Hand-over after the visit to the AGV builder

They build heavy automated guided vehicles for factory halls and need a vertical drive wheel: one bolt-in unit that carries, drives, steers and brakes a single wheel. They'll take 200 a year. It's a middle-priced product; they compare quotes, but a stopped vehicle costs them more.

**Load and duty**
- 3,500 kg maximum on the wheel. 10,000 running hours at full load and speed, tyre excepted.
- Traction 6.5 kW at 400 V AC: 400 N m continuous at the wheel, and at least 2.5 m/s.
- Steering 1.57 kW at 220 V AC: 1,050 N m continuous, at least 120 degrees each way, at 60 degrees a second or better.
- With the power off, it must hold 3.5 kN at the tread by itself.

**Fit**
- Chassis: four M16 bolts on a 420 mm square. The mounting face may lie up to 650 mm above the floor.
- Overall height up to 1,100 mm, cable loops included.
- Everything that swings below the chassis stays inside a 650 mm circle about the steering axis. Above it, 650 x 650 mm is free.
- At least 60 mm of floor clearance, tyre excepted.
- Their hoist takes 250 kg.
- They stock solid 16x6-8 tyres on 4.33-inch rims and won't change. A wheel must come off with hand tools while the unit stays in the vehicle.

**Surroundings**
- Dry halls with ordinary dust, and short trips through a cold store: -20 to +40 °C. No hosing down.
- Drives and controls sit in the vehicle's cabinet. Leads arrive ready-made, and no plug may fit the wrong socket.

**Our side**
We're a gear and machine shop. We can't cut curved bevel teeth, and any tooling has to pay for itself at 200 a year.

# The design

**What the wheel has to survive**

The load is 3,500 x 9.81 = 34.3 kN. The tyre is 410 mm across, so 400 N m gives 1.95 kN of push. The chosen motor peaks at 50 N m, which becomes 1,000 N m at the wheel and 4.9 kN at the floor. That force acts 513 mm below the steering bearing's balls and tips it with 2.5 kN m. The ring's maker must confirm the 34.3 kN and this moment, with the side loads in bends added, and the housings and plate are still to be calculated for them all.

**Decisions**

1. **Stand the traction motor upright on the steering axis, fixed to the plate.** The alternative is a motor in line with the axle. The gearcase reaches about 200 mm behind the wheel's middle, and motor, brake and encoder add 341 mm. That sweeps a 540 mm radius where 325 mm is allowed, and the power leads would have to follow the steering. Upright, no lead crosses a joint. The price is that steering rolls the wheel: 90 degrees of steering gives 90 / 22.26 = 4 degrees, about 14 mm at the tread. The controller must compensate.

2. **Overhang the wheel.** A fork would put only 17 kN on each bearing, but its axle must come out for every tyre change. Overhung, the wheel comes off with five M14 nuts. Two 65 x 120 x 41 mm tapered roller bearings carry the shaft, with load centres about 31 and 96 mm from the wheel's middle. The outer one takes 34.3 x 96 / 65 = 51 kN. The 42CrMo4 shaft sees 34,300 x 31 / 26,960 = 39 MPa in bending from the vertical load.

3. **Split the reduction in two.** From 3,105 rpm, a ratio near 22 gives 3 m/s. A single bevel pair with a 10-tooth pinion at module 4.5 would need a gear a metre across. Instead, a 19:90 helical pair at module 2.5 drives a vertical shaft behind the tyre, and a 10:47 bevel pair at module 4.5 turns the drive to the wheel: 22.26 in all. The crown gear is 212 mm across, so the belly around it still clears the floor.

4. **Use straight bevel teeth.** Spiral teeth would run quieter and carry more, but we can't cut them. Ours are milled with slight crowning, case-hardened and superfinished. The flanks see an estimated 1,000 MPa at rated torque, still to be tested.

5. **Steer through a toothed slewing ring.** A central steering column would stand where the motor's nose goes down to its pinion; the ring leaves a 136 mm hole. The servo gives 5 N m, so 1,050 N m at 90% efficiency needs a ratio of 233. A 50:1 planetary reducer and a 24:112 pair at module 3 give it. The ring pair alone would yield 21 N m.

6. **Stop the steering in three stages.** The working range is 165 degrees each way. Limit switches trip at about 167. At 170 a steel dog on the ring meets a block in the plate, flat on flat. The servo's peak of 2,100 N m puts 2,100 / 0.137 = 15.3 kN on them. In the ring's pocket the dog sees 15,300 / (16 x 5) = 191 MPa, against S355's 355; the tipping, and its pull on the screws, is still to be worked out. The stop is for creep speed only.

7. **Put the brake on the motor shaft.** There 40 N m is enough: 40 x 22.26 / 0.205 = 4.3 kN at the tread. Springs apply it and 24 V releases it.

8. **Cast two oil-tight housings in ductile iron.** Welded boxes need no pattern, but each one needs jigging, seam work and leak checks; 200 a year should pay for patterns, but that sum is still to be done. The lower housing holds the axle and the bevel pair, the upper one the helical pair and the ring's seat. Ten M10 screws and two dowels join them. One dowel fits a hole and the other a slot, so any two housings go together.

9. **Carry it all on a 30 mm S355 plate**, 490 mm square. It takes the chassis bolts, ring, motor and reducer directly.

10. **Make every socket a different size.** Eight leads end at one bracket, in six sockets with threads from M12 to M32.

**Torque on the two driven axes**

| Axis | Needed | Available |
|---|---|---|
| Wheel | 400 N m | 20 x 22.26 x 0.9 = 401 N m; peak 1,000 |
| Steering | 1,050 N m | 5 x 233.3 x 0.9 = 1,050 N m; peak 2,100, to be capped |

At the steering peak the reducer's output carries 2,100 x 24 / 112 = 450 N m, exactly its rating; the ring pair's losses come on top, so the drive's peak must be capped lower.

**How the pieces are made**

- Housings and motor end shields: sand-cast with draft, then machined on seats, bores, joints and openings. The shields are A356.
- Gears and bevel pinion shaft: 16MnCr5, turned, toothed, case-hardened and ground on their seats. Splined shafts have a relief between pilot and spline where the hob runs out.
- Wheel shaft, rotor shaft and seal sleeve: turned, with hardened and ground seal tracks.
- Mounting plate: thermally cut, drilled and milled. Connector bracket: laser-cut and bent from 3 mm sheet.
- Motor adapter, stop dog and stop block: milled.
- Side cover, bearing carrier, spacers and end washers: turned. Shims: cut from spring steel and picked at assembly.
- Bought: slewing ring, reducer, servo, traction stator and rotor, fan, brake, encoders, bearings, seals, rim, tyre, switches and sockets.

**Order of assembly**

1. Fit the outer wheel bearing and seal to the lower housing. Slide in the wheel shaft, then add spacer, inner bearing, shim and crown gear, and draw them up with the M16 end bolt.
2. Build the bevel pinion shaft into its carrier, lower it onto its shim, and add the helical gear and nut. The two shims set the bevel mesh.
3. Close the side cover, then dowel and screw on the upper housing with sealant.
4. Add the slewing ring, stop dog and plate. The inner ring's screws lie under the motor, so they go in now.
5. Lower the finished motor, turning it into mesh. Four screws hold it, and it lifts out the same way.
6. Fit switches, reducer, adapter and servo. Tighten the shaft clamp through the adapter's side hole.
7. Fit bracket, sockets and leads, then the wheel. Fill with oil to the plug.

**Lead routing**

The servo leads loop over the plate to the bracket. Two clips hold the home switch's lead. The plate and the motor each have an earth screw.

**Check against the brief**

| Target | Verdict |
|---|---|
| 3,500 kg | Missed in steady travel: catalogues rate this tyre at 1,150 to 1,500 kg. Full load, even standing or in short slow moves, needs the tyre maker's approval. Before release, a polyurethane-tyred wheel of the same 410 mm, rated by its maker for 3,500 kg in steady travel at 3 m/s, must replace the modelled one on the five studs, and the builder must agree to depart from the stocked tyre; its seat on the 105 mm hub has still to be worked out, and it may add weight |
| 10,000 h | To be tested. The outer wheel bearing reaches (202 / 51)^(10/3) million turns, about 12,000 h at 140 rpm, running straight; side loads in bends shorten that. With the builder's figures for them, this bearing must be recalculated before release, and the gears and other bearings too |
| 6.5 kW, 400 N m | To be tested: 401 N m at an assumed 90% efficiency, no margin; a shortfall, or a motor that runs too hot, needs a higher ratio, for which the speed leaves room |
| 2.5 m/s | Met, 3.0 m/s |
| 1.57 kW, 1,050 N m | To be tested: 1,050 N m at an assumed 90% efficiency, no margin; if it falls short, more reduction |
| 120 degrees, 60 degrees/s | Met, 165 degrees and 77 degrees/s |
| Holding 3.5 kN | Met, 4.3 kN; the steering has no brake, and the tyre's grip keeps it from turning |
| Chassis bolts; face up to 650 mm | Met, 565 mm |
| Height 1,100 mm | Met: 906 mm to the motors' tops, about 960 with cable loops |
| 650 mm swing circle | Met, 570 mm |
| 650 mm square above | Met; the servo's plugs overhang the plate by about 30 mm |
| Floor clearance 60 mm | Met with a new, unloaded tyre: 205 - 130 = 75 mm. Squash and wear may take 15 mm together; before that the tyre must be changed |
| 250 kg | Estimated 233 kg with the stocked tyre and rim and 4 kg of oil; to be weighed with the polyurethane wheel, which may add 17 kg at most |
| Tyre, rim and wheel change | Met with the stocked tyre, but not at full load; the polyurethane wheel keeps the five-nut change and misses the tyre and rim |
| -20 to +40 °C | To be tested, with dust and condensation in the open motor |
| Plugs can't be swapped | Met at the bracket: six shell sizes. The servo's two plugs share a thread and rely on their keys and pole counts |
| Middle price | Not costed; to be done before we quote |

Other trade-offs: there is no suspension, so the vehicle must cope with uneven floors; the builder has yet to confirm that it can. The motor draws hall air through open slots, which rules out hosing.

design.py (build123d, millimetres) builds the pieces and their assembly, and ends with product, the parts list, where each made piece names the folder of its shop programs. Its other words: bodies: what moves as one, the first standing still; joins: how the copies of a body hold; joints: a tree, each at 0 in the pose drawn; couples: gears, screws, belts and cables; cables: drawn only; order: each copy with the way it comes from, and how far; show: about six seconds of the product at work; stands: false if it is held, hung or bolted down; mounted: what a wall, door or bench holds; part_of: the larger machine; carries: the load of its use; yearly: how many are made in a year; spec: the ratings, loads, sizes and flows of such a product; drives: what moves each axis; tools: tool points with their payload; unit: two parts of one bought reducer or screw; tolerances: datums, sizes and fits that matter, by piece. Part 1 of 4:

FILE: design.py
"""Vertical steer-and-drive wheel for a heavy AGV: 3,500 kg, 6.5 kW traction, 1.57 kW steering."""

import functools
import math

from build123d import *


# ---------------------------------------------------------------- main heights and distances
TYRE_R, TYRE_W = 205, 146
AXLE_Z = TYRE_R
JOINT_Z = 440  # joint face of the two housings
RING_Z = 495  # underside of the slewing ring
PLATE_TOP, PLATE_T, PLATE_W, PLATE_CLIP = 565, 30, 490, 30
HEIGHT = 906
LOAD_KG = 3500
STEER_RANGE, LIMIT_TURN, STOP_TURN = 165, 169, 170  # each way: working range, middle of the limit switch, hard stop
TIGHT = 0.02  # a pressed seat is so much over its bore
BALL_TIGHT, CUP_TIGHT = 0.012, 0.03  # k5 under a ball bearing and m6 of a dowel, P7 round a tapered bearing's cup
ROTOR_TIGHT, TYRE_TIGHT = 0.05, 2  # on the diameter: the rotor's stack on its seat, the tyre on its rim
FAN_TIGHT, SLEEVE_TIGHT = 0.08, 0.09  # fitted warm: the aluminium fan stays tight in a hot motor, the steel sleeve on its aluminium nose in frost
SLIP, REGISTER_PLAY = 0.04, 0.1  # a hub's seat, and a large pilot, are so much under their bores
EDGE_BREAK = 0.5  # the chamfer on cut edges that a hand meets

# ---------------------------------------------------------------- gearing
PRESSURE_ANGLE, BACKLASH = 20, 0.15  # hobbed off each wheel; the helical pair's centres may close by 0.4, and its three pilots and the carrier give 0.17
SLEW_MODULE, SLEW_TEETH, STEER_TEETH, REDUCER_STAGES = 3, 112, 24, (10, 5)  # tooth counts and reducer ratio
STEER_OFFSET = SLEW_MODULE * (SLEW_TEETH + STEER_TEETH) / 2
GEAR_MODULE, MOTOR_TEETH, GEAR_TEETH, SHAFT_Y = 2.5, 19, 90, 140  # first stage, helical
HELIX = math.degrees(math.acos(GEAR_MODULE * (MOTOR_TEETH + GEAR_TEETH) / 2 / SHAFT_Y))
# Second stage, 1.3 m/s and 1,000 MPa on the flanks at rated torque: crowned straight teeth, fine-milled, hardened, then superfinished in the
# vibratory bowl and phosphated, in place of lapped spiral ones
BEVEL_MODULE, BEVEL_TEETH, CROWN_TEETH, BEVEL_PRESSURE_ANGLE = 4.5, 10, 47, 25
BEVEL_ADDENDUM, BEVEL_DEDENDUM, BEVEL_SHIFT, BEVEL_BACKLASH = 0.9, 1.1, 0.35, 0.05
BEVEL_CROWNING = 0.025  # the pinion's flanks fall away so far at toe and heel; it is milled, but too small to draw
CONE_DISTANCE = BEVEL_MODULE * math.hypot(BEVEL_TEETH, CROWN_TEETH) / 2
TRACTION_RATIO = GEAR_TEETH / MOTOR_TEETH * CROWN_TEETH / BEVEL_TEETH
STEER_RATIO = math.prod(REDUCER_STAGES) * SLEW_TEETH / STEER_TEETH
EFFICIENCY = 0.9  # of either train, with its bearings, seals and oil
# Involute splines (module, teeth), set with retaining compound; they have a gear hob's full depth in place of DIN 5480's
GEAR_SPLINE, CROWN_SPLINE, SPLINE_PLAY = (1, 26), (2, 27), 0.05

# ---------------------------------------------------------------- standard parts
PITCH = {4: 0.7, 5: 0.8, 6: 1, 8: 1.25, 10: 1.5, 12: 1.75, 16: 2}
CLEAR = {4: 4.5, 6: 6.6, 8: 9, 10: 11, 12: 13.5, 16: 17.5}
CAP_HEAD = {4: (7, 3), 5: (8.5, 4), 6: (10, 5), 8: (13, 6), 10: (16, 8), 12: (18, 10)}  # ISO 4762: diameter, key
HEX_HEAD = {8: (13, 5.3), 16: (24, 10)}  # ISO 4017: across flats, height
SUNK_HEAD = 2.24  # ISO 10642: head diameter over thread diameter
WHEEL_BEARING = (65, 120, 41, 41, 32)  # 33213: bore, outside, width, cone, cup; C 202 kN, and the outer one carries 50 kN at full load
PINION_BEARING = (30, 62, 21.25, 20, 17)  # 32206
DRIVE_BEARING, REAR_BEARING = (30, 62, 16), (25, 52, 15)  # 6206, 6205
BIG_SEAL, WHEEL_SEAL, MOTOR_SEAL = (80, 100, 10), (90, 120, 12), (28, 47, 7)  # DIN 3760
BORE_CLIP, HUB_CLIP = (65, 2.15, 54, 2), (21, 1.3, 27, 1.2)  # DIN 472 62 and DIN 471 22: groove and its width, free rim, thickness
SHAFT_CLIP, SHAFT_CLIP_LAND = (28.6, 1.6, 35.6, 1.5), 3  # DIN 471 30, and the collar under its groove
# DIN 6885 keys: width, height, length, depth in the shaft, depth in the hub
STEER_KEY, GEAR_KEY, BRAKE_KEY = (12, 8, 50, 5, 3.3), (6, 6, 25, 3.5, 2.8), (6, 6, 20, 3.5, 2.8)

# ---------------------------------------------------------------- mounting plate (origin: middle of its top)
CHASSIS_SQUARE, CHASSIS_THREAD = 420, 16
MOTOR_PILOT, REDUCER_PILOT, REDUCER_CIRCLE = 120, 130, 165  # 142-frame gearhead: pilot 130, four M12 on 165
REDUCER_XY = (-STEER_OFFSET / math.sqrt(2),) * 2
FOOT_R, FOOT_ANGLE = 116, 30
SWITCH_R, SWITCH_ANGLE, SWITCH_LEAD, SWITCH_WASHER_T = 158, 270, 4, 1
STOP_R, STOP_ANGLE, STOP_L = 137, 260, 50
STOP_DEPTH, STOP_CORNER, STOP_REACH, STOP_SUNK, STOP_PLAY = 24, 4, 8, 8, 0.05  # the stop block: radial size, corners, height under and in the plate
SERVICE_ANGLE = 158  # steering brings the grease nipple and each of the outer ring's screws under this hole
CLIP_R, CLIP_ANGLES, CLIP_ARM, CLIP_T = 158, (178, 135), 10, 1.6  # the two clips of the switch's lead
BRACKET_X, BRACKET_Y, BRACKET_HOLES = 70, 220, [(-80, -25), (80, -25), (8, -25)]  # the third is the earth point

# ---------------------------------------------------------------- slewing ring (origin: underside of the toothed ring)
RING_W, RING_BORE, RACE_R, RACE_Z, BALL_D, BALLS = 31, 212, 104.5, 18, 16, 36  # inside
INNER_D, INNER_BORE, INNER_Z, INNER_RECESS = 206, 136, 6, 3
INNER_TOP = PLATE_TOP - PLATE_T + INNER_RECESS - RING_Z
OUTER_SCREW_R, INNER_SCREWS, INNER_SCREW_R = 128, 12, 82
BLIND_ANGLES, OPEN_ANGLES = (0, 60, 120, 180), (225, 255, 285, 315)  # the outer screws: their uneven pattern clocks the ring
DOG_SUNK, DOG_TAP, DOG_ANGLE = 5, 16, STOP_ANGLE - 180  # the stop dog is let so far into the ring
NIPPLE_ANGLE, NIPPLE_SEAT = 30, 10  # the grease nipple is sunk on the screws' circle

# ---------------------------------------------------------------- housings (origin: steering axis on the joint face)
AXLE = AXLE_Z - JOINT_Z
FRONT_Y, BACK_Y, COLUMN_W, BELLY_R, WALL = 88, 185, 222, 130, 11
CAVITY_R, COVER_BORE, COVER_Y, COVER_SCREWS, COVER_SCREW_R, COVER_T = 111, 216, 188, 10, 119.5, 10
COVER_ODD, JACK_ANGLE = 5, 18  # one hole lies so many degrees off, so that the drain is always at the bottom; two jacking threads
NOSE_Y, NOSE_R, SHOULDER_D, RIB_T = 6, 73, 106, 10
TOP_RIB_T = 36  # the upper rib props the nose against the wheel's load
RIB_KNEE, RIB_END_R = (104, 79, 30), 126  # r, y and radius of the bend from which the nose's ribs run out over the pinion shaft's tube
CARRIER_D, CARRIER_FLANGE, CARRIER_SCREW_R, CARRIER_SCREWS, TUBE_R = 76, 106, 45, 6, 49
FLANGE_T, OIL_WINDOW = 17, (80, 34)  # window: distance from the pinion shaft, diameter
JOINT_SCREWS = [(60, -20), (115, 73), (134, SHAFT_Y), (115, 207), (46, 266), (-46, 266), (-115, 207), (-134, SHAFT_Y), (-115, 73), (-60, -20)]
DOWELS = [(-86, 35), (63, 256)]
FLANGE_X, FLANGE_ROOT = 147, 12  # half the flange's width, and its fillet to the column
FLANGE_HALF, FLANGE_CORNER = [(34, -56), (69, -30), (127, 68), (FLANGE_X, SHAFT_Y), (127, 213), (52, 279)], 13
SKIRT_X = FLANGE_X + 2
SKIRT_HALF = [(86, -86), (120, -45), (140, 0), (134, 85), (SKIRT_X, SHAFT_Y), (129, 214), (52, 280)]
DECK_Z, DECK_T, DISC_R, SPIGOT_H = 40, 11, 141, 3
SKIRT_CORNER, SKIRT_DRAFT, RING_SEAT_R = 10, 1.2, DISC_R - 0.5
POCKET_MIDDLE, POCKET_END, POCKET_W, POCKET_DRAFT = (81, -40), (100, -22), 27, 2  # a lightening pocket on each side
GEAR_ROOM_R, PINION_ROOM_R, JOINT_SEAT, RING_BOSS_D, RING_BOSS_Z = 122.5, 45, 37, 24, 27
# The oil stands at the fill plug's lower edge: it covers all four tapered bearings, and the helical gear dips 5 mm into it.
# Over it lie 0.8 litres of air, three times what the oil grows when it warms by 80 K.
FILL_PLUG, PLUG_Y, PLUG_DEPTH, DRAIN_R = (0, 22), 277.5, 21, 90  # x, z on the upper housing's tail
# The vent draws from over the gear's dish, inside the rim and out of the teeth's throw, through a rib in the deck to a riser on the tail
VENT_INLET_Y, VENT_WAY_Z, VENT_RIB, RISER_Y, RISER_D, RISER_TOP, RISER_TAP = 222, 44, (18, 37), 261, 24, 56, 9

# ---------------------------------------------------------------- wheel axis (origin: middle of the wheel; z runs along +y)
HUB_Y, HUB_D, HUB_HOLE_R = -43, 105, 44
RIM_Y, RIM_T, RIM_SEAT_R, RIM_LIP_R, RIM_HALF_W = -18, 6, 101.5, 130, 55  # 4.33R-8 divided rim
FLANGE_Y, FLANGE_BACK, FLANGE_D, STUDS, STUD_R, STUD_D = RIM_Y + RIM_T, 4, 176, 5, 73, 14
OUTER_CONE_Y, INNER_CONE_Y, STUD_HEAD = 19, 108, (20, 4)  # the studs' heads are sunk, so that the nose comes close to the flange
CROWN_BORE, CROWN_BACK, CROWN_WEB, CROWN_HUB_R, CROWN_END, CROWN_TOE_R = 60, 101.5, 119, 42, 158, 74
CROWN_PILOT_END, CROWN_SPLINE_Y, CROWN_WASHER_T, WEDGE_T = 119, 135, 12, 3.4  # the hob runs out between pilot and spline
CROWN_HEEL_R, CROWN_DISH_R, CROWN_GROOVE_R = 44, (59, 66), 65  # the inner bearing nests in the dish; the teeth run out in the groove
CROWN_HOLE_D, CROWN_HOLE_R = 8, 53  # four holes let oil through to that bearing
LUGS, GROOVE_W, GROOVE_R, NOTCH_R, ZIGZAG = 24, 10, 191, 176, 9
WHEEL_TURN, TYRE_TURN = 90 - 10 * 360 / CROWN_TEETH, 3

# ---------------------------------------------------------------- pinion shaft (origin: apex of the bevel pair)
BEVEL_TOE, BEVEL_BACK, UPPER_CONE_TOP, GEAR_BORE, NUT_THREAD = 74, 108, 221, 29.5, (20, 1.5)
GEAR_HUB, GEAR_W, GEAR_WEB, GEAR_DISH_R = 24, 24, 12, 100
GEAR_PILOT_END, GEAR_SPLINE_Z, GEAR_WASHER_T = 230, 241, 3  # the hob runs out between pilot and spline
WEB_HOLES, WEB_HOLE_D, WEB_HOLE_R = 6, 40, 62  # they drain the dish, and open it to the oil as it grows
NUT_Z = UPPER_CONE_TOP + GEAR_HUB + GEAR_WEB
SHIM_T, CARRIER_FLANGE_T = 0.5, 8

# ---------------------------------------------------------------- traction motor (origin: its mounting face)
SHELL_R, STATOR_R, STATOR_Z, STATOR_TOP, REGISTER = 95, 89, 23, 137, 4
STACK_Z, AIR_GAP_R, WINDING_H = 50, 55, 35
TIE_R, TIE_ANGLE, LUG_R, FOOT_T, LOWER_LUG_TOP = 101, 45, 9, 8, 25
TIE_SPOT = (20, 2)  # the spot face under each tie nut runs up the bell as a flute, and takes a 13 mm socket
NOSE_END, DRIVE_BEARING_Z, PILOT_H = -83, -69, 10
PINION_Z, PINION_W, PINION_BORE, PINION_WASHER_T = -117, 30, 22, 6
SLEEVE_BORE, SLEEVE_L, SEAL_LEAD = 72, 16, (1, 3)  # the steel sleeve under the big seal, and the lead-in of a seal's track
REAR_Z = STATOR_TOP - REGISTER
REAR_H, REAR_BAND, REAR_LUG, REAR_TOP_T, REAR_BEARING_Z = 94, 20, (5, 22), 12, 68
VENT_LEVELS, VENT_W, VENT_L, VENT_SIDES = (37.5, 62), 11, 104, (180, 270, 0)
# The fan draws air in at the foot and up through the rotor, and throws it out of the vents
INLET_Z, INLET_W, INLET_L, INLET_SIDES = 15, 9, 64, (90, 180)
FAN_R, FAN_H, FAN_BORE, FAN_HUB, FAN_BLADES = 54, 46, 32, 23, 9
# The terminal box and its pad on the rear shield; places in the box are x and the distance under its middle
BOX_Y, BOX_Z, BOX_PAD, BOX_W, BOX_H, BOX_DEPTH, BOX_WALL = 100, 48, (33, 84), 90, 100, 52, 3
BOX_HOLES, BOX_EARTH, BOX_WINDOW, GLAND_AT = [(-25, -22), (25, -22), (-25, 24), (25, 24)], (-12, 26), (-22, 36, 12), (18, 30)
BRAKE_Z, BRAKE_H, BRAKE_SCREW_R, BRAKE_BORE, ENCODER_BORE, ROTOR_BORE = REAR_Z + REAR_H, 85, 76, 22, 12, 40
BRAKE_KEY_Z = BRAKE_Z + 14
ENCODER_H, ENCODER_SCREW_R = HEIGHT - PLATE_TOP - BRAKE_Z - BRAKE_H, 36

# ---------------------------------------------------------------- steering drive (origin: the reducer's mounting face)
REDUCER_W, REDUCER_FOOT, REDUCER_SEAM, REDUCER_BODY, REDUCER_NECK, REDUCER_H, NECK_W = 140, 11, 74, 92, 106, 127, 114
OUTPUT_D, REDUCER_PILOT_H, OUTPUT_SHOULDER, OUTPUT_END = 40, 5, -8, -61  # ordered with a short shaft
STEER_PINION_W, STEER_HUB_D, STEER_RECESS = 34, 60, (52, 8)
STEER_PINION_H = PLATE_TOP + OUTPUT_SHOULDER - RING_Z
ADAPTER_H, ADAPTER_STEP, ADAPTER_LOW_W, ADAPTER_ROOM, ADAPTER_FLOOR, ADAPTER_SPIGOT = 70, 22, 112, 100, 26, 70
ADAPTER_SCREW_R, ACCESS_X, ACCESS_Z, ACCESS_D = 42.5, 18, 46, 16
SERVO_W, SERVO_PILOT, SERVO_CIRCLE, SERVO_SHAFT = 130, 110, 145, 22  # 130-frame servo: pilot 110, four M8 on 145
SERVO_Z = REDUCER_H + ADAPTER_H
SERVO_FLANGE, SERVO_BODY, SERVO_REAR, SERVO_CAP_D = 12, 90, 96, 90
SERVO_CORNER, SERVO_NOTCH = 12, (-35, 7, 6)  # the flange's corners; place, width and height of its notch
SERVO_H = HEIGHT - PLATE_TOP - SERVO_Z
FEEDBACK_PORT, POWER_PORT = (55, 128), (91, 71)  # x, z of the two receptacles on the servo
PLUG_REACH, PLUG_RISE = 66, 53

# ---------------------------------------------------------------- connector bracket
BRACKET_W, BRACKET_H, BRACKET_FOOT, BRACKET_T, SOCKET_Z = 240, 74, 40, 3, 50
# Place along the bracket, thread, the cable that its clamp takes, and poles. No two shells are of one size, so no plug fits another's socket.
FEEDBACK_SOCKET, STEERING_SOCKET, TRACTION_SOCKET = (-101, 20, 7.5, 7), (-64, 25, 10, 6), (-19, 32, 12, 6)
SWITCH_SOCKET, BRAKE_SOCKET, ENCODER_SOCKET = (34, 18, 9, 5), (70, 12, 5, 2), (102, 16, 6, 8)
SOCKETS = [FEEDBACK_SOCKET, STEERING_SOCKET, TRACTION_SOCKET, SWITCH_SOCKET, BRAKE_SOCKET, ENCODER_SOCKET]
SOCKET_PLAY, SOCKET_FLAT, SOCKET_SLIT, SOCKET_BACK, STAR_T = 0.5, 1, 1, 18, 0.7  # a flat clocks each socket; its ready-made lead drops in through a slit so much wider


# ================================================================ helpers
def polar(r, degrees):
    return r * math.cos(math.radians(degrees)), r * math.sin(math.radians(degrees))


def circle_of(r, count, start=0):
    return [polar(r, start + 360 * k / count) for k in range(count)]


def both_sides(half):
    return half + [(-x, y) for x, y in reversed(half)]


def broken(points):
    """The corners of an outline; one given as (r, z, c) is chamfered by c."""
    out = []
    for k, p in enumerate(points):
        for q in (points[k - 1], points[(k + 1) % len(points)]) if len(p) > 2 else (None,):
            f = p[2] / math.dist(p[:2], q[:2]) if q else 0
            out.append((p[0] + f * (q[0] - p[0]), p[1] + f * (q[1] - p[1])) if q else p)
    return out


def outline(points, plane=Plane.XY, radius=0):
    """A polygon on a plane, with its corners rounded."""
    with BuildSketch(plane) as sketch:
        with BuildLine():
            Polyline(*broken(points), close=True)
        make_face()
        if radius:
            fillet(sketch.vertices(), radius)
    return Sketch([f if f.normal_at().dot(plane.z_dir) > 0 else -f for f in sketch.sketch.faces()])


def section(points, radius=0):
    """Half the section of a round piece, as (r, z)."""
    return outline(points, Plane.XZ, radius)


def rounded_section(points):
    """The same with a radius of its own at each corner: (r, z, radius)."""
    with BuildSketch(Plane.XZ) as sketch:
        with BuildLine():
            Polyline(*[p[:2] for p in points], close=True)
        make_face()
        for r, z, radius in (p for p in points if len(p) > 2):
            fillet(sketch.vertices().sort_by_distance((r, z, 0))[0], radius)
    return sketch.sketch


def band(r0, r1, z0, z1, edge=0):
    """The section of a plain ring, its edges broken."""
    return [(r, z, edge) if edge and r else (r, z) for r, z in ((r0, z0), (r1, z0), (r1, z1), (r0, z1))]


def turned(points):
    with BuildPart() as part:
        revolve(section(points), Axis.Z)
    return part.part


def clipped_square(width, clip):
    h = width / 2
    return [(h, -h, clip), (h, h, clip), (-h, h, clip), (-h, -h, clip)]


def hexagon(across_flats, z0, z1):
    """A hexagon with its corners turned off at both ends."""
    a, corner = across_flats / 2, across_flats / math.sqrt(3) + 0.01
    lead = 0.8 * (corner - a)
    with BuildPart() as part:
        with BuildSketch(Plane.XY.offset(z0)):
            RegularPolygon(a, 6, major_radius=False)
        extrude(amount=z1 - z0)
        revolve(section([(0, z0), (a - 0.05, z0), (corner, z0 + lead), (corner, z1 - lead), (a - 0.05, z1), (0, z1)]), Axis.Z, mode=Mode.INTERSECT)
    return part.part


def tap_drill(d, pitch=None):
    return round(d - (pitch or PITCH[d]), 2)


def drill_depth(d, depth):
    """Full-diameter depth of the hole under a blind thread."""
    return depth + 3 * PITCH[d]


def drill_point(d):
    return d / 2 * math.tan(math.radians(20))


def tapped(d, depth):
    """A blind tapped hole, down from z = 0."""
    core, bottom = tap_drill(d), drill_depth(d, depth)
    return turned([(0, 0), (d / 2, 0), (d / 2, -depth), (core / 2, -depth), (core / 2, -bottom), (0, -bottom - drill_point(core))])


def bored(d, depth, lead=0):
    """A plain hole, down from z = 0, with a lead-in."""
    mouth = [(d / 2 + lead, 0), (d / 2, -lead)] if lead else [(d / 2, 0)]
    return turned([(0, 0), *mouth, (d / 2, -depth), (0, -depth)])


def counterbored(d, seat, depth):
    """Room for a cap screw whose head bears at that depth."""
    r = CAP_HEAD[d][0] / 2 + 1
    return turned([(0, 0), (r, 0), (r, -seat), (CLEAR[d] / 2, -seat), (CLEAR[d] / 2, -depth), (0, -depth)])


def countersunk(d, depth):
    r = SUNK_HEAD * d / 2
    return turned([(0, 0), (r, 0), (CLEAR[d] / 2, CLEAR[d] / 2 - r), (CLEAR[d] / 2, -depth), (0, -depth)])


def keyseat(key, d, z):
    """The slot for a key on the +x side of a shaft, centred at z."""
    with BuildPart() as part:
        with BuildSketch(Plane.YZ.offset(d / 2 - key[3])):
            with Locations((0, z)):
                SlotOverall(key[2], key[0], rotation=90)
        extrude(amount=key[1])
    return part.part


def keyway(key, d, z0, z1):
    """The broached slot on the +x side of a hub."""
    with BuildPart() as part:
        with Locations((0, 0, z0)):
            Box(d / 2 + key[4], key[0] + SLIP, z1 - z0, align=(Align.MIN, Align.CENTER, Align.MIN))
    return part.part


def pitch_radius(module, teeth, helix=0):
    return module * teeth / 2 / math.cos(math.radians(helix))


def twist(module, teeth, helix, width):
    """Degrees through which a helical tooth turns over a width."""
    return math.degrees(width * math.tan(math.radians(helix)) / pitch_radius(module, teeth, helix))


def toothed(module, teeth, z, width, helix=0, backlash=BACKLASH):
    """A blank with involute teeth; one tooth starts on +x at z."""
    r = pitch_radius(module, teeth, helix)
    angle = math.atan(math.tan(math.radians(PRESSURE_ANGLE)) / math.cos(math.radians(helix)))
    base, root, tip = r * math.cos(angle), r - 1.25 * module, r + module
    involute = lambda a: math.tan(a) - a
    half = lambda at: math.degrees(math.pi / 2 / teeth - backlash / 2 / r + involute(angle) - involute(math.acos(min(base / at, 1))))
    start = max(base, root)
    radii = [start + (tip - start) * (k / 4) ** 1.5 for k in range(5)]
    edges = []
    for k in range(teeth):
        mid = 360 * k / teeth
        point = lambda at, turn: Vector(*polar(at, mid + turn), z)
        for side in (-1, 1):
            edges.append(Edge.make_spline([point(at, side * half(at)) for at in radii]))
            if root < base:
                edges.append(Edge.make_line(point(root, side * half(base)), point(base, side * half(base))))
        edges.append(Edge.make_three_point_arc(point(tip, -half(tip)), point(tip, 0), point(tip, half(tip))))
        edges.append(Edge.make_three_point_arc(point(root, half(start)), point(root, 180 / teeth), point(root, 360 / teeth - half(start))))
    face = Face(Wire(edges))
    if helix:
        return Solid.extrude_linear_with_rotation(face, (0, 0, z), (0, 0, width), twist(module, teeth, helix, width))
    return Solid.extrude(face, (0, 0, width))


def spline_radii(spline):
    """Root and tip radius of a splined shaft, and the bore of its hub before broaching."""
    r, module = pitch_radius(*spline), spline[0]
    return r - 1.25 * module, r + module, r - 0.75 * module


def spline_way(spline):
    """The corners of the broached hole that takes a splined shaft."""
    (module, teeth), (_, tip, bore), angle = spline, spline_radii(spline), math.radians(PRESSURE_ANGLE)
    r, involute = pitch_radius(*spline), lambda a: math.tan(a) - a
    half = lambda at: math.degrees(math.pi / 2 / teeth + SPLINE_PLAY / 2 / r + involute(angle) - involute(math.acos(r * math.cos(angle) / at)))
    flank = [(at, half(at)) for at in (bore, r, tip + 0.2 * module)]
    return [polar(at, 360 * k / teeth + turn) for k in range(teeth) for at, turn in [(at, -turn) for at, turn in flank] + flank[::-1]]


def bevel_cones(teeth):
    """Half angles of the pitch, tip and root cones of the bevel pinion or the crown gear, and its shift."""
    mate, shift = (CROWN_TEETH, BEVEL_SHIFT) if teeth == BEVEL_TEETH else (BEVEL_TEETH, -BEVEL_SHIFT)
    pitch, step = math.atan2(teeth, mate), BEVEL_MODULE / CONE_DISTANCE
    return pitch, pitch + (BEVEL_ADDENDUM + shift) * step, pitch - (BEVEL_DEDENDUM - shift) * step, shift


def bevel_flank(teeth, count=6):
    """One flank of the gap on +x, a spherical involute, as rays from the apex: from the round root to past the tip."""
    pitch, tip, root, shift = bevel_cones(teeth)
    pressure, step = math.radians(BEVEL_PRESSURE_ANGLE), BEVEL_MODULE / CONE_DISTANCE
    base = math.asin(math.sin(pitch) * math.cos(pressure))
    involute = lambda a: math.acos(math.cos(a) / math.cos(base)) / math.sin(base) - math.acos(math.tan(base) / math.tan(a))
    gap = (math.pi / 2 - 2 * shift * math.tan(pressure) + BEVEL_BACKLASH / BEVEL_MODULE) / teeth - involute(pitch)
    low, high = max(root + 0.245 * step, base + 0.03 * step), tip + 0.05 * step
    cones = [low + (high - low) * (k / (count - 1)) ** 1.4 for k in range(count)]
    return [Vector(math.sin(a) * math.cos(gap + involute(a)), math.sin(a) * math.sin(gap + involute(a)), math.cos(a)) for a in cones]


def bevel_gap(teeth):
    """The room between two straight bevel teeth; the apex is the origin and the axis +z."""
    pitch, tip, root, _ = bevel_cones(teeth)
    ray = lambda a: Vector(math.sin(a), 0, math.cos(a))
    wires = []
    for distance in (0.62 * CONE_DISTANCE, 1.08 * CONE_DISTANCE):
        flat = lambda v: v * (distance / v.dot(ray(pitch)))
        left = [flat(v) for v in bevel_flank(teeth)]
        right = [Vector(v.X, -v.Y, v.Z) for v in left]
        over = flat(ray(tip + 0.02))
        wires.append(Wire([Edge.make_three_point_arc(right[0], flat(ray(root)), left[0]), Edge.make_spline(left), Edge.make_line(left[-1], over),
                           Edge.make_line(over, right[-1]), Edge.make_spline(right[::-1])]))
    return Solid.make_loft(wires, ruled=True)


# ================================================================ fixed link: plate and bracket
REDUCER_HOLES = [(REDUCER_XY[0] + x, REDUCER_XY[1] + y) for x, y in circle_of(REDUCER_CIRCLE / 2, 4)]
CHASSIS_HOLES = circle_of(CHASSIS_SQUARE / math.sqrt(2), 4, 45)
FOOT_HOLES, INNER_HOLES = circle_of(FOOT_R, 4, FOOT_ANGLE), circle_of(INNER_SCREW_R, INNER_SCREWS, 15)
PLATE_BRACKET_HOLES = [(BRACKET_X + x, BRACKET_Y + y) for x, y in BRACKET_HOLES]
SWITCH_XY, STOP_XY, PLATE_EDGE, INNER_SEAT, BRACKET_TAP = polar(SWITCH_R, SWITCH_ANGLE), polar(STOP_R, STOP_ANGLE), 1, 11, 14
LIMIT_HOLES, SERVICE_XY = [polar(SWITCH_R, SWITCH_ANGLE + way * LIMIT_TURN) for way in (1, -1)], polar(OUTER_SCREW_R, SERVICE_ANGLE)
CLIP_HOLES, CLIP_TAP = [polar(CLIP_R, a) for a in CLIP_ANGLES], 9
SWITCH_HOLES = [SWITCH_XY, *LIMIT_HOLES]
# Through holes whose mouths lie open, and are countersunk: on the top, and on the underside
TOP_MOUTHS = [(CHASSIS_THREAD, CHASSIS_HOLES)]
UNDER_MOUTHS = [*TOP_MOUTHS, (ACCESS_D, [SERVICE_XY]), (12, REDUCER_HOLES + SWITCH_HOLES), (10, FOOT_HOLES)]


def stop_corners(grow=0):
    """The plan of the stop block and of the dog, so much larger all round; x is radial, and the flanks point at the steering axis."""
    lean, h = math.radians((180 - STOP_TURN) / 2), STOP_DEPTH / 2 + grow
    half = lambda x: (STOP_R + x) * math.tan(lean) + grow / math.cos(lean)
    return [(-h, -half(-h)), (h, -half(h)), (h, half(h)), (-h, half(-h))]


def stop_body(height, grow=0, taper=0):
    with BuildPart() as part:
        extrude(outline(stop_corners(grow), radius=STOP_CORNER + grow), height, taper=taper)
    return part.part


def make_mounting_plate():
    with BuildPart() as part:
        extrude(outline(clipped_square(PLATE_W, PLATE_CLIP)), -PLATE_T)
        chamfer(part.edges().filter_by(Plane.XY), PLATE_EDGE)
        add(bored(MOTOR_PILOT, PLATE_T, 1), mode=Mode.SUBTRACT)
        with Locations(Pos(*REDUCER_XY), Pos(*REDUCER_XY, -PLATE_T) * Rot(180, 0, 0)):
            add(bored(REDUCER_PILOT, PLATE_T, 1), mode=Mode.SUBTRACT)
        with Locations(Pos(0, 0, -PLATE_T) * Rot(180, 0, 0)):  # register for the inner ring
            add(bored(INNER_D, INNER_RECESS, 0.5), mode=Mode.SUBTRACT)
        for mouths, z, turn in ((TOP_MOUTHS, 0, 0), (UNDER_MOUTHS, -PLATE_T, 180)):
            for d, holes in mouths:
                with Locations(*[Pos(x, y, z) * Rot(turn, 0, 0) for x, y in holes]):
                    add(bored(d, PLATE_T, EDGE_BREAK), mode=Mode.SUBTRACT)
        with Locations(STOP_XY):
            Hole(CLEAR[12] / 2)
        with Locations(Pos(*STOP_XY, -PLATE_T) * Rot(0, 0, STOP_ANGLE)):  # pocket for the stop block
            add(stop_body(STOP_SUNK, STOP_PLAY), mode=Mode.SUBTRACT)
            add(stop_body(EDGE_BREAK, STOP_PLAY + EDGE_BREAK, 45), mode=Mode.SUBTRACT)
        with Locations(*INNER_HOLES):  # under the motor
            add(counterbored(10, INNER_SEAT, PLATE_T), mode=Mode.SUBTRACT)
        with Locations(*PLATE_BRACKET_HOLES):
            add(tapped(6, BRACKET_TAP), mode=Mode.SUBTRACT)
        with Locations(*CLIP_HOLES):
            add(tapped(4, CLIP_TAP), mode=Mode.SUBTRACT)
    return part.part


def make_connector_bracket():
    """Origin: under the outer face of the upright."""
    t = BRACKET_T
    with BuildPart() as part:
        extrude(outline([(-BRACKET_FOOT, 0), (0, 0), (0, BRACKET_H), (-t, BRACKET_H), (-t, t), (-BRACKET_FOOT, t)], Plane.YZ), BRACKET_W / 2, both=True)
        for corner, radius in (((0, 0, 0), 2 * t), ((0, -t, t), t)):
            fillet(part.edges().filter_by(Axis.X).sort_by_distance(corner)[0], radius)
        fillet(part.edges().filter_by(Axis.Y).group_by(Axis.Z)[-1] + part.edges().filter_by(Axis.Z).group_by(Axis.Y)[0], 6)
        with Locations(*BRACKET_HOLES):
            Hole(CLEAR[6] / 2)
        with BuildSketch(Plane.XZ):
            for x, d, cable, _ in SOCKETS:
                r = (d + SOCKET_PLAY) / 2
                with Locations((x, SOCKET_Z)):
                    Circle(r)
                    Rectangle(cable + SOCKET_SLIT, BRACKET_H - SOCKET_Z, align=(Align.CENTER, Align.MIN))
                with Locations((x, SOCKET_Z - r)):
                    Rectangle(d, 2 * SOCKET_FLAT, mode=Mode.SUBTRACT)
        extrude(amount=t, mode=Mode.SUBTRACT)
    return part.part


# ================================================================ steering joint
STEER_KEY_Z = (OUTPUT_SHOULDER + OUTPUT_END) / 2
STEER_PINION = [(OUTPUT_D / 2, STEER_RECESS[1], 0.5), (STEER_RECESS[0] / 2, STEER_RECESS[1]), (STEER_RECESS[0] / 2, 0, 0.5),
                (pitch_radius(SLEW_MODULE, STEER_TEETH) + SLEW_MODULE, 0), (pitch_radius(SLEW_MODULE, STEER_TEETH) + SLEW_MODULE, STEER_PINION_W),
                (STEER_HUB_D / 2, STEER_PINION_W), (STEER_HUB_D / 2, STEER_PINION_H, 1), (OUTPUT_D / 2, STEER_PINION_H, 1)]


def make_steering_pinion():
    with BuildPart() as part:
        add(toothed(SLEW_MODULE, STEER_TEETH, 0, STEER_PINION_W))
        revolve(section([(0, STEER_PINION_W), *STEER_PINION[5:7], (0, STEER_PINION_H)]), Axis.Z)
        revolve(section(bore_of(STEER_PINION, -1, 3)), Axis.Z, mode=Mode.SUBTRACT)
        add(keyway(STEER_KEY, OUTPUT_D, STEER_RECESS[1], STEER_PINION_H), mode=Mode.SUBTRACT)
    return part.part


def bore_of(points, first, last):
    """The section of the room inside a ring: its corners from first up to last, closed along the axis."""
    corners = [broken([points[k - 1][:2], points[k], points[(k + 1) % len(points)][:2]])[1:-1] for k in range(first, last)]
    wall = [p for corner in corners for p in corner]
    return [(0, wall[0][1]), *wall, (0, wall[-1][1])]


def washer_section(outside, thickness, screw):
    """An end washer for a countersunk screw; the shaft's end lies under z = 0."""
    r, hole = SUNK_HEAD * screw / 2, CLEAR[screw] / 2
    return [(hole, 0), (outside / 2, 0, 0.5), (outside / 2, thickness, 0.5), (r, thickness), (hole, thickness - r + hole)]


STEER_WASHER = washer_section(STEER_RECESS[0] - 1, STEER_RECESS[1], 10)


def make_steering_washer():
    return turned(STEER_WASHER)


# Dog and block meet flat on flat, and their pockets take the 15 kN of the servo's peak torque; the screws only hold them in.
# The stop is met at creep speed (8 degrees a second at most): the limit switches halt a faster run before it.
DOG_T, BLOCK_T = DOG_SUNK + STOP_REACH, STOP_SUNK + STOP_REACH


def make_stop_dog():
    with BuildPart() as part:
        add(stop_body(DOG_T))
        with Locations((0, 0, DOG_T)):
            add(countersunk(8, DOG_T), mode=Mode.SUBTRACT)
    return part.part


def make_stop_block():
    """The nut on its screw draws it up into the plate."""
    with BuildPart() as part:
        add(stop_body(BLOCK_T))
        Hole(12 / 2)
    return part.part


ADAPTER_HOLES, SERVO_HOLES = circle_of(ADAPTER_SCREW_R, 4, 45), circle_of(SERVO_CIRCLE / 2, 4, 45)
ADAPTER_CLIP, ADAPTER_SCALLOP, SERVO_PILOT_H, SERVO_TAP = 4, 18, 6, 18


def make_motor_adapter():
    with BuildPart() as part:
        with BuildSketch():
            Rectangle(ADAPTER_LOW_W, ADAPTER_LOW_W)
            with GridLocations(ADAPTER_LOW_W, ADAPTER_LOW_W, 2, 2):
                Circle(ADAPTER_SCALLOP, mode=Mode.SUBTRACT)
        extrude(amount=ADAPTER_STEP)
        extrude(outline(clipped_square(SERVO_W, ADAPTER_CLIP), Plane.XY.offset(ADAPTER_STEP)), ADAPTER_H - ADAPTER_STEP)
        chamfer([e for face in part.faces().filter_by(Plane.XY) for e in face.outer_wire().edges()], EDGE_BREAK)
        with Locations((0, 0, ADAPTER_H)):  # inside
            add(bored(SERVO_PILOT, SERVO_PILOT_H, 0.5), mode=Mode.SUBTRACT)
            add(bored(ADAPTER_ROOM, ADAPTER_H - ADAPTER_FLOOR), mode=Mode.SUBTRACT)
            with Locations(*SERVO_HOLES):
                add(tapped(8, SERVO_TAP), mode=Mode.SUBTRACT)
        with Locations(Rot(180, 0, 0)):
            add(bored(ADAPTER_SPIGOT, ADAPTER_FLOOR, 0.5), mode=Mode.SUBTRACT)
        with Locations(*[(x, y, ADAPTER_FLOOR) for x, y in ADAPTER_HOLES]):
            add(bored(CLEAR[8], ADAPTER_FLOOR), mode=Mode.SUBTRACT)
        with Locations(Pos(ACCESS_X, -SERVO_W / 2, ACCESS_Z) * Rot(90, 0, 0)):  # way to the clamp screw
            add(bored(ACCESS_D, 30), mode=Mode.SUBTRACT)
    return part.part


RING_HOLES_BLIND, RING_HOLES_OPEN = ([polar(OUTER_SCREW_R, a) for a in angles] for angles in (BLIND_ANGLES, OPEN_ANGLES))
OUTER_HOLES, OUTER_SEAT = RING_HOLES_BLIND + RING_HOLES_OPEN, 15
DOG_XY, NIPPLE_XY, DOG_SEAT, NIPPLE_Z = polar(STOP_R, DOG_ANGLE), polar(OUTER_SCREW_R, NIPPLE_ANGLE), RING_W - DOG_SUNK, RING_W - NIPPLE_SEAT


def make_slewing_outer_ring():
    with BuildPart() as part:
        add(toothed(SLEW_MODULE, SLEW_TEETH, 0, RING_W))
        with Locations(Rot(180, 0, 0)):
            add(bored(RING_BORE, RING_W, 0.5), mode=Mode.SUBTRACT)
        with Locations((0, 0, RACE_Z)):
            Torus(RACE_R, BALL_D / 2 + 0.04, mode=Mode.SUBTRACT)
        with Locations((0, 0, RING_W)):
            with Locations(*OUTER_HOLES):
                add(counterbored(12, OUTER_SEAT, RING_W), mode=Mode.SUBTRACT)
            with Locations(SWITCH_XY):
                add(tapped(6, 14), mode=Mode.SUBTRACT)
            with Locations(NIPPLE_XY):
                add(bored(ACCESS_D + 1, NIPPLE_SEAT), mode=Mode.SUBTRACT)
        with Locations(Pos(*DOG_XY, DOG_SEAT) * Rot(0, 0, DOG_ANGLE)):
            add(stop_body(DOG_SUNK, STOP_PLAY), mode=Mode.SUBTRACT)
            add(tapped(8, DOG_TAP), mode=Mode.SUBTRACT)
        with Locations((*NIPPLE_XY, NIPPLE_Z)):
            add(tapped(6, 7), mode=Mode.SUBTRACT)
        start, race = Vector(*NIPPLE_XY, NIPPLE_Z - 9), Vector(*polar(RACE_R, NIPPLE_ANGLE), RACE_Z)
        with BuildSketch(Plane(start, z_dir=race - start)):  # the grease's way to the balls
            Circle(1.5)
        extrude(amount=(race - start).length, mode=Mode.SUBTRACT)
    return part.part


def make_slewing_inner_ring():
    """With its balls and the upper seal lip."""
    r, lip = INNER_D / 2 - REGISTER_PLAY / 2, RING_W + 0.1
    with BuildPart() as part:
        revolve(section([(INNER_BORE / 2, INNER_Z), (r, INNER_Z), (r, lip + 2), (r + 6, lip), (r + 7, lip + 1), (r, lip + 4), (r, INNER_TOP, 0.5), (INNER_BORE / 2, INNER_TOP)]), Axis.Z)
        with Locations((0, 0, RACE_Z)):
            Torus(RACE_R, BALL_D / 2 - 0.5, mode=Mode.SUBTRACT)
            with PolarLocations(RACE_R, BALLS, 5):
                Sphere(BALL_D / 2)
        with Locations(*[(x, y, INNER_TOP) for x, y in INNER_HOLES]):
            add(tapped(10, 23), mode=Mode.SUBTRACT)
    return part.part


# ---------------------------------------------------------------- planetary reducer, bought; its teeth aren't drawn
STAGE_2, STAGE_1 = (55, 13.75, 42, 72), (45, 5, 86, 104)  # radius of ring and sun, lower and upper face


def make_reducer_case():
    h, notch = REDUCER_W / 2, 46
    with BuildPart() as part:
        extrude(outline(clipped_square(REDUCER_W, 11)), REDUCER_BODY)
        loft([outline(clipped_square(REDUCER_W, 11), Plane.XY.offset(REDUCER_BODY)), outline(clipped_square(NECK_W, 20), Plane.XY.offset(REDUCER_NECK))], ruled=True)
        extrude(outline(clipped_square(NECK_W, 20), Plane.XY.offset(REDUCER_NECK)), REDUCER_H - REDUCER_NECK)
        with BuildSketch(Plane.XY.offset(REDUCER_SEAM)):  # seam between the stages
            Rectangle(2 * h + 2, 2 * h + 2)
            Rectangle(2 * h - 2, 2 * h - 2, mode=Mode.SUBTRACT)
        extrude(amount=1.2, mode=Mode.SUBTRACT)
        with BuildSketch(Plane.XY.offset(REDUCER_FOOT)):  # corner notches for the screws
            with GridLocations(2 * notch + 40, 2 * notch + 40, 2, 2):
                RectangleRounded(40, 40, 10)
        extrude(amount=REDUCER_NECK - REDUCER_FOOT - 2, mode=Mode.SUBTRACT)
        with BuildSketch(Plane.XY.offset(REDUCER_BODY - 2)):  # sunk seats of the case screws
            with GridLocations(72, 122, 2, 2):
                Circle(5.5)
            with GridLocations(122, 72, 2, 2):
                Circle(5.5)
        extrude(amount=REDUCER_H, mode=Mode.SUBTRACT)
        with PolarLocations(REDUCER_CIRCLE / 2, 4, 45):
            Hole(CLEAR[12] / 2)
        revolve(section([(0, -REDUCER_PILOT_H), (REDUCER_PILOT / 2 - REGISTER_PLAY / 2, -REDUCER_PILOT_H, 1), (REDUCER_PILOT / 2 - REGISTER_PLAY / 2, 0), (0, 0)]), Axis.Z)
        revolve(section([(0, REDUCER_H), (ADAPTER_SPIGOT / 2 - SLIP / 2, REDUCER_H), (ADAPTER_SPIGOT / 2 - SLIP / 2, REDUCER_H + 6, 0.5), (0, REDUCER_H + 6)]), Axis.Z)
        revolve(section([(0, -REDUCER_PILOT_H), (25.03, -REDUCER_PILOT_H), (25.03, 28), (STAGE_2[0], 28), (STAGE_2[0], 74), (STAGE_1[0], 74), (STAGE_1[0], 106), (17.53, 106),
                         (17.53, REDUCER_H + 6), (0, REDUCER_H + 6)]), Axis.Z, mode=Mode.SUBTRACT)
        with Locations(*[(x, y, REDUCER_H) for x, y in ADAPTER_HOLES]):
            add(tapped(8, 16), mode=Mode.SUBTRACT)
    return part.part


def planets(stage):
    ring, sun, low, high = stage
    with BuildPart() as part:
        with BuildSketch(Plane.XY.offset(low)):
            with PolarLocations((ring + sun) / 2, 3):
                Circle((ring - sun) / 2 - 0.1)
        extrude(amount=high - low)
    return part.part


def make_reducer_output():
    """Output shaft, carrier and planets of the slow stage."""
    r = OUTPUT_D / 2 - SLIP / 4
    with BuildPart() as part:
        revolve(section([(0, OUTPUT_END), (r, OUTPUT_END, 1), (r, OUTPUT_SHOULDER), (25, OUTPUT_SHOULDER), (25, 28.05), (50, 28.05), (50, STAGE_2[2]), (0, STAGE_2[2])]), Axis.Z)
        add(planets(STAGE_2))
        add(keyseat(STEER_KEY, OUTPUT_D, STEER_KEY_Z), mode=Mode.SUBTRACT)
        with Locations(Pos(0, 0, OUTPUT_END) * Rot(180, 0, 0)):
            add(tapped(10, 22), mode=Mode.SUBTRACT)
    return part.part


def make_reducer_carrier():
    """Carrier and planets of the fast stage, with the sun of the slow one."""
    low = STAGE_2[2] + 0.05
    with BuildPart() as part:
        revolve(section([(0, low), (STAGE_2[1], low), (STAGE_2[1], 75), (42, 75), (42, STAGE_1[2]), (0, STAGE_1[2])]), Axis.Z)
        add(planets(STAGE_1))
    return part.part


CLAMP_SEAT = 9


def make_reducer_input():
    """Sun of the fast stage and the slit clamp hub for the servo's shaft."""
    low, hub, top, clamp = STAGE_1[2] + 0.05, REDUCER_H + 6.05, REDUCER_H + 56, REDUCER_H + ACCESS_Z
    with BuildPart() as part:
        revolve(section([(0, low), (STAGE_1[1], low), (STAGE_1[1], 106), (17.5, 106), (17.5, hub), (20, hub), (20, clamp - 10), (27, clamp - 10), (27, top),
                         (SERVO_SHAFT / 2, top, 0.5), (SERVO_SHAFT / 2, hub + 10), (0, hub + 10)]), Axis.Z)
        with Locations((20, 0, top)):
            Box(20, 2, 60, mode=Mode.SUBTRACT)
        with Locations(Pos(ACCESS_X, -CLAMP_SEAT, clamp) * Rot(90, 0, 0)):
            Cylinder(5.5, 20, align=(Align.CENTER, Align.CENTER, Align.MIN), mode=Mode.SUBTRACT)
            add(bored(CLEAR[6], CLAMP_SEAT), mode=Mode.SUBTRACT)
            add(bored(6, 32), mode=Mode.SUBTRACT)
    return part.part


# ---------------------------------------------------------------- steering servo, bought (origin: its flange face)
def receptacle(port):
    """A flanged circular socket on the +x side."""
    with BuildPart() as part:
        with BuildSketch(Plane.YZ.offset(port[0])):
            with Locations((0, port[1])):
                RectangleRounded(32, 32, 4)
        extrude(amount=2.5)
        with BuildSketch(Plane.YZ.offset(port[0])):
            with Locations((0, port[1])):
                Circle(11)
        extrude(amount=18)
        with BuildSketch(Plane.YZ.offset(port[0])):
            with Locations((0, port[1])), GridLocations(24, 24, 2, 2):
                Circle(2.7)
        extrude(amount=4.5)
    return part.part


def make_servo_case():
    body, notch = 126, 42
    with BuildPart() as part:
        with BuildSketch():
            RectangleRounded(SERVO_W, SERVO_W, SERVO_CORNER)
        extrude(amount=SERVO_FLANGE)
        with Locations((SERVO_NOTCH[0], -SERVO_W / 2, 0)):  # notch for prising the flange off
            Box(SERVO_NOTCH[1], 8, 2 * SERVO_NOTCH[2], mode=Mode.SUBTRACT)
        with BuildSketch(Plane.XY.offset(SERVO_FLANGE)) as ribbed:
            Rectangle(body, body)
            with PolarLocations(body / 2, 4):  # a barrel-shaped panel between two ribs on each side
                Rectangle(13, 54, mode=Mode.SUBTRACT)
                with Locations((0, -36), (0, 36)):
                    Rectangle(2, 3, mode=Mode.SUBTRACT)
            Circle(body / 2 - 0.3)
            with GridLocations(2 * notch + 40, 2 * notch + 40, 2, 2):
                RectangleRounded(40, 40, 9, mode=Mode.SUBTRACT)
        extrude(amount=SERVO_BODY - SERVO_FLANGE)
        with BuildSketch(Plane.XY.offset(SERVO_BODY)):  # rear end plate
            Rectangle(body, body)
            with GridLocations(2 * notch + 40, 2 * notch + 40, 2, 2):
                RectangleRounded(40, 40, 9, mode=Mode.SUBTRACT)
        extrude(amount=SERVO_REAR - SERVO_BODY)
        chamfer(part.faces().sort_by(Axis.Z)[-1].edges(), 1)
        with BuildSketch(Plane.YZ.offset(58)):  # box of the power socket
            with Locations((0, POWER_PORT[1] - 1)):
                RectangleRounded(48, 40, 3)
        extrude(amount=POWER_PORT[0] - 58)
        add(receptacle(POWER_PORT))
        revolve(section([(0, -5), (SERVO_PILOT / 2 - REGISTER_PLAY / 2, -5, 0.5), (SERVO_PILOT / 2 - REGISTER_PLAY / 2, 0), (0, 0)]), Axis.Z)
        revolve(section([(0, -5), (13, -5), (13, -1), (26, -1), (26, 14), (56, 14), (56, 79), (26, 79), (26, 94), (13, 94), (13, SERVO_REAR), (0, SERVO_REAR)]),
                Axis.Z, mode=Mode.SUBTRACT)  # inside
        with Locations(*SERVO_HOLES):
            Hole(CLEAR[8] / 2)
        with Locations(*[(x, y, SERVO_REAR) for x, y in SERVO_TIES]):
            add(bored(5, 20), mode=Mode.SUBTRACT)
    return part.part


SERVO_TIES = [(-36, -55), (55, -36), (36, 55), (-55, 36)]

def make_servo_cap():
    top = SERVO_H
    with BuildPart() as part:
        extrude(outline(clipped_square(SERVO_CAP_D + 6, 14), Plane.XY.offset(SERVO_REAR)), 5)
        revolve(rounded_section([(0, SERVO_REAR), (SERVO_CAP_D / 2, SERVO_REAR), (SERVO_CAP_D / 2 - 0.7, top, 2), (0, top)]), Axis.Z)
        extrude(outline([(0, -20), (FEEDBACK_PORT[0], -20), (FEEDBACK_PORT[0], 20), (0, 20)], Plane.XY.offset(SERVO_REAR), 2), top - SERVO_REAR)
        add(receptacle(FEEDBACK_PORT))
        with Locations((0, 0, SERVO_REAR + 5)), PolarLocations(52, 4, 45):  # heads of the cap's screws
            Cylinder(3.2, 2.5, align=(Align.CENTER, Align.CENTER, Align.MIN))
        revolve(section(band(0, 41, SERVO_REAR, top - 3)), Axis.Z, mode=Mode.SUBTRACT)
    return part.part


def make_servo_stator():
    return turned([(33, 27), (36, 27), (36, 16, 3), (53, 16, 3), (53, 27), (56, 27), (56, 66), (53, 66), (53, 77, 3), (36, 77, 3), (36, 66), (33, 66)])


def make_servo_rotor():
    """With the magnets and the encoder's code disc."""
    return turned([(0, -50), (SERVO_SHAFT / 2, -50, 1), (SERVO_SHAFT / 2, -6), (12.5, -6), (12.5, 14), (16, 14), (16, 27), (32.3, 27), (32.3, 66), (16, 66), (16, 79),
                   (12.5, 79), (12.5, 97), (5, 97), (5, 112), (20, 112), (20, 113), (0, 113)])


def encoder_board(radius, z, posts):
    """A round board on three posts, with its read head, chip and header."""
    with BuildPart() as part:
        revolve(section(band(8, radius, z, z + 1.6)), Axis.Z)
        with Locations((0, 0, z)):
            with PolarLocations(radius - 3, 3, 60):
                Cylinder(2, posts, align=(Align.CENTER, Align.CENTER, Align.MAX))
        with Locations((0, 0, z + 1.6)), PolarLocations(radius - 9, 3):
            Box(7, 9, 2, align=(Align.CENTER, Align.CENTER, Align.MIN))
    return part.part


def make_servo_encoder():
    return encoder_board(30, 115, 115 - SERVO_REAR)


def make_servo_tie_screw():
    return cap_screw(5, 20)


def fluted(x0, x1, outside, inside):
    with BuildPart() as part:
        with BuildSketch(Plane.YZ.offset(x0)):
            Circle(outside)
            with PolarLocations(outside + 1.2, 12):
                Circle(2, mode=Mode.SUBTRACT)
            Circle(inside, mode=Mode.SUBTRACT)
        extrude(amount=x1 - x0)
    return part.part


def make_plug_nut():
    return fluted(28, 40, 16, 12.5)


def make_elbow_plug():
    """Origin: the face that the receptacle's flange sits on; the cable leaves upward."""
    bend, along = 13, Plane.YZ
    with BuildPart() as part:
        for x0, x1, r in ((18, 40, 12.5), (40, 45, 14), (45, PLUG_REACH - bend, 12)):
            with BuildSketch(along.offset(x0)):
                Circle(r)
            extrude(amount=x1 - x0)
        add(fluted(8, 18, 15, 11))  # coupling nut
        with BuildSketch(Plane.XZ):  # eye for a locking wire
            with Locations((PLUG_REACH - bend - 3, -13)):
                Circle(3)
            with Locations((PLUG_REACH - bend - 3, -14)):
                Circle(0.8, mode=Mode.SUBTRACT)
        extrude(amount=1.2, both=True)
        with BuildSketch(along.offset(PLUG_REACH - bend)):
            Circle(12)
        revolve(axis=Axis((PLUG_REACH - bend, 0, bend), (0, -1, 0)), revolution_arc=90)
        with Locations((PLUG_REACH, 0, 0)):
            add(turned([(0, bend), (12, bend), (12, 23), (16, 23, 1.5), (16, 38), (17, 38), (17, 42), (9, 42), (9, PLUG_RISE - 1), (0, PLUG_RISE - 1)]))
            with Locations((0, 0, 23)), PolarLocations(25, 6, 30):  # spanner flats of the cable nut
                Box(20, 20, 15, align=(Align.CENTER, Align.CENTER, Align.MIN), mode=Mode.SUBTRACT)
            with Locations((0, 0, PLUG_RISE - 5)):  # cable clamp and its two screws
                Box(20, 28, 10)
                with Locations(Pos(0, -10, 0) * Rot(0, 90, 0), Pos(0, 10, 0) * Rot(0, 90, 0)):
                    Cylinder(1.8, 32)
            with Locations((0, 0, PLUG_RISE - 5)):  # gap between the clamp's saddles
                Box(2, 30, 10, mode=Mode.SUBTRACT)
                with Locations(Pos(13, -10, 0) * Rot(0, 90, 0), Pos(13, 10, 0) * Rot(0, 90, 0)):  # the screws' heads
                    Cylinder(3.2, 3, align=(Align.CENTER, Align.CENTER, Align.MAX))
            with Locations((0, 0, PLUG_RISE)):
                add(bored(10.5, 25), mode=Mode.SUBTRACT)
    return part.part


def dust_cap(x, z):
    """A rubber cap that hangs at x, z from an eye round the receptacle. Origin as for the plug."""
    face, slope = -40, math.degrees(math.atan2(z, x - 6))
    with BuildPart() as part:
        with BuildSketch(Plane.YZ.offset(5)):
            Circle(14)
            with Locations((face / 2, 0)):
                Rectangle(-face, 7)
            Circle(10.7, mode=Mode.SUBTRACT)
        extrude(amount=2.5)
        with BuildSketch(Plane.XZ.offset(-face - 2)):
            SlotCenterPoint(((6 + x) / 2, z / 2), (x, z), 7.5)
            with Locations((x, z)):
                Circle(16.5)
                with Locations(polar(21, slope - 8)):  # grip tab
                    Circle(5.5)
        extrude(amount=2.5)
        with Locations(Pos(x, face, z) * Rot(90, 0, 0)):
            add(turned([(11, -13), (14, -13), (14, 0), (11.5, 0), (11.5, 1.8, 0.6), (0, 1.8), (0, -2), (11, -2)]))
    return part.part


def make_feedback_dust_cap():
    return dust_cap(39, -30)


def make_power_dust_cap():
    return dust_cap(27, -32)


def make_access_plug():
    with BuildPart() as part:
        revolve(rounded_section([(0, 2), (10.5, 1.2, 0.8), (10.5, 0), (ACCESS_D / 2 + 0.2, 0), (ACCESS_D / 2 + 0.2, -8, 1), (6, -8), (6, -1), (0, -1)]), Axis.Z)
    return part.part


# ================================================================ steered link: housings
def column(half_width, radius, top, plane, blend):
    """Round belly and upright column, seen along the wheel axis."""
    with BuildSketch(plane) as sketch:
        with Locations((0, AXLE)):
            Circle(radius)
            Rectangle(2 * half_width, top - AXLE, align=(Align.CENTER, Align.MIN))
        fillet([v for v in sketch.vertices() if AXLE + 5 < v.Y < top - 5], blend)
    return sketch.sketch


PARTING = Plane.XZ.offset(-SHAFT_Y)  # through the pinion shaft; its normal looks at the wheel
ON_AXLE = Pos(0, 0, AXLE) * Rot(-90, 0, 0)


@functools.cache
def lower_housing_skin():
    with BuildPart() as part:
        extrude(column(COLUMN_W / 2, BELLY_R, -8, PARTING, 40), SHAFT_Y - FRONT_Y, taper=1)
        extrude(column(COLUMN_W / 2, BELLY_R, -8, PARTING, 40), BACK_Y - SHAFT_Y, dir=(0, 1, 0), taper=1)
        ends = part.edges().filter_by(Plane.XZ).group_by(Axis.Y)
        fillet([e for e in ends[0] + ends[-1] if e.center().Z < -12], 4)
        with BuildPart():  # top flange, thickest at the column and blended into it
            extrude(outline(both_sides(FLANGE_HALF), radius=FLANGE_CORNER), -FLANGE_T - 1)
            extrude(outline([(-60, 0), (-60, -12), (SHAFT_Y, -FLANGE_T), (2 * SHAFT_Y + 60, -12), (2 * SHAFT_Y + 60, 0)], Plane.YZ), FLANGE_X, both=True, mode=Mode.INTERSECT)
        fillet(part.edges(Select.NEW), FLANGE_ROOT)
        loft([outline([(-98, -10), (98, -10), (98, -12), (-98, -12)], Plane.XZ.offset(22 - FRONT_Y)),
              outline([(-104, -10), (104, -10), (104, -38), (-104, -38)], Plane.XZ.offset(-2 - FRONT_Y))], ruled=True)
        for x in (-35, 35):  # ribs under the overhang
            loft([outline([(x - 6, -10), (x + 6, -10), (x + 6, -70), (x - 6, -70)], Plane.XZ.offset(2 - BACK_Y)),
                  outline([(x - 4, -10), (x + 4, -10), (x + 4, -12), (x - 4, -12)], Plane.XZ.offset(-254))], ruled=True)
        with Locations(ON_AXLE):  # nose for the wheel bearings, and the cover's seat
            add(lower_housing_nose())
            add(turned([(0, BACK_Y - 1), (BELLY_R - 3, BACK_Y - 1), (BELLY_R - 3.2, COVER_Y), (0, COVER_Y)]))
    return part.part


def lower_housing_nose():
    with BuildPart() as part:
        with BuildSketch(Plane.XY.offset(FRONT_Y + 1)):
            with PolarLocations(0, 3, 30, 180):
                Rectangle(2 * BELLY_R, RIB_T + 1)
            Rectangle(TOP_RIB_T, BELLY_R, align=(Align.CENTER, Align.MAX))
        extrude(amount=FRONT_Y - 30, dir=(0, 0, -1), taper=1.5)
        revolve(rounded_section([(0, 34), (NOSE_R - 1, 34), RIB_KNEE, (RIB_END_R, FRONT_Y + 1), (0, FRONT_Y + 1)]), Axis.Z, mode=Mode.INTERSECT)
        revolve(rounded_section([(0, NOSE_Y), (NOSE_R, NOSE_Y), (NOSE_R + 2, FRONT_Y - 10, 15), (NOSE_R + 13, FRONT_Y + 1), (0, FRONT_Y + 1)]), Axis.Z)
    return part.part


@functools.cache
def lower_housing_room():
    """The cored oil room: round the crown gear, and up each side of the pinion shaft's tube."""
    depth = BACK_Y - FRONT_Y - 2 * WALL
    with BuildPart() as part:
        extrude(column(COLUMN_W / 2 - WALL, CAVITY_R, -FLANGE_T - 3, Plane.XZ.offset(WALL - BACK_Y), 30), depth)
        fillet(part.edges().filter_by(Plane.XZ), 3)
        with Locations((0, SHAFT_Y, TUBE_END)):
            Cylinder(TUBE_R, -AXLE, align=(Align.CENTER, Align.CENTER, Align.MIN), mode=Mode.SUBTRACT)
        with Locations(*[ON_AXLE * Pos(x, y, 0) for x, y in COVER_HOLES if y < -1]):  # bosses keep the cover's upper holes blind
            add(turned(band(0, COVER_BOSS[0] / 2, COVER_Y - COVER_BOSS[1], BACK_Y, 2)), mode=Mode.SUBTRACT)
        with Locations((-OIL_WINDOW[0], SHAFT_Y, 0), (OIL_WINDOW[0], SHAFT_Y, 0)):
            add(bored(OIL_WINDOW[1], FLANGE_T + 6))
    return part.part


COVER_HOLES = [polar(COVER_SCREW_R, 360 * k / COVER_SCREWS + COVER_ODD * (k == 2)) for k in range(COVER_SCREWS)]
JACK_HOLES, CARRIER_HOLES = circle_of(COVER_SCREW_R, 2, JACK_ANGLE), circle_of(CARRIER_SCREW_R, CARRIER_SCREWS)
COVER_TAP, COVER_BOSS, CARRIER_TAP = 17, (20, 27), 12
SIDE_SCREWS, BACK_BEVEL_D, BACK_BEVEL_Z = [p for p in JOINT_SCREWS if p[1] == SHAFT_Y], 12, -FLANGE_T - 0.3  # these holes come out open to the hand, and are chamfered from behind
DOWEL_D, DOWEL_L, DOWEL_LOW, DOWEL_HIGH = 8, 20, 8, 13  # the dowels' holes are both blind
# The first dowel places the upper housing. The second only clocks it, in a slot that points at the first and takes up the error in their distance
DOWEL_SLOT_W, DOWEL_SLOT_RUN = DOWEL_D + SLIP, 2
DOWEL_LINE = math.degrees(math.atan2(DOWELS[1][1] - DOWELS[0][1], DOWELS[1][0] - DOWELS[0][0]))
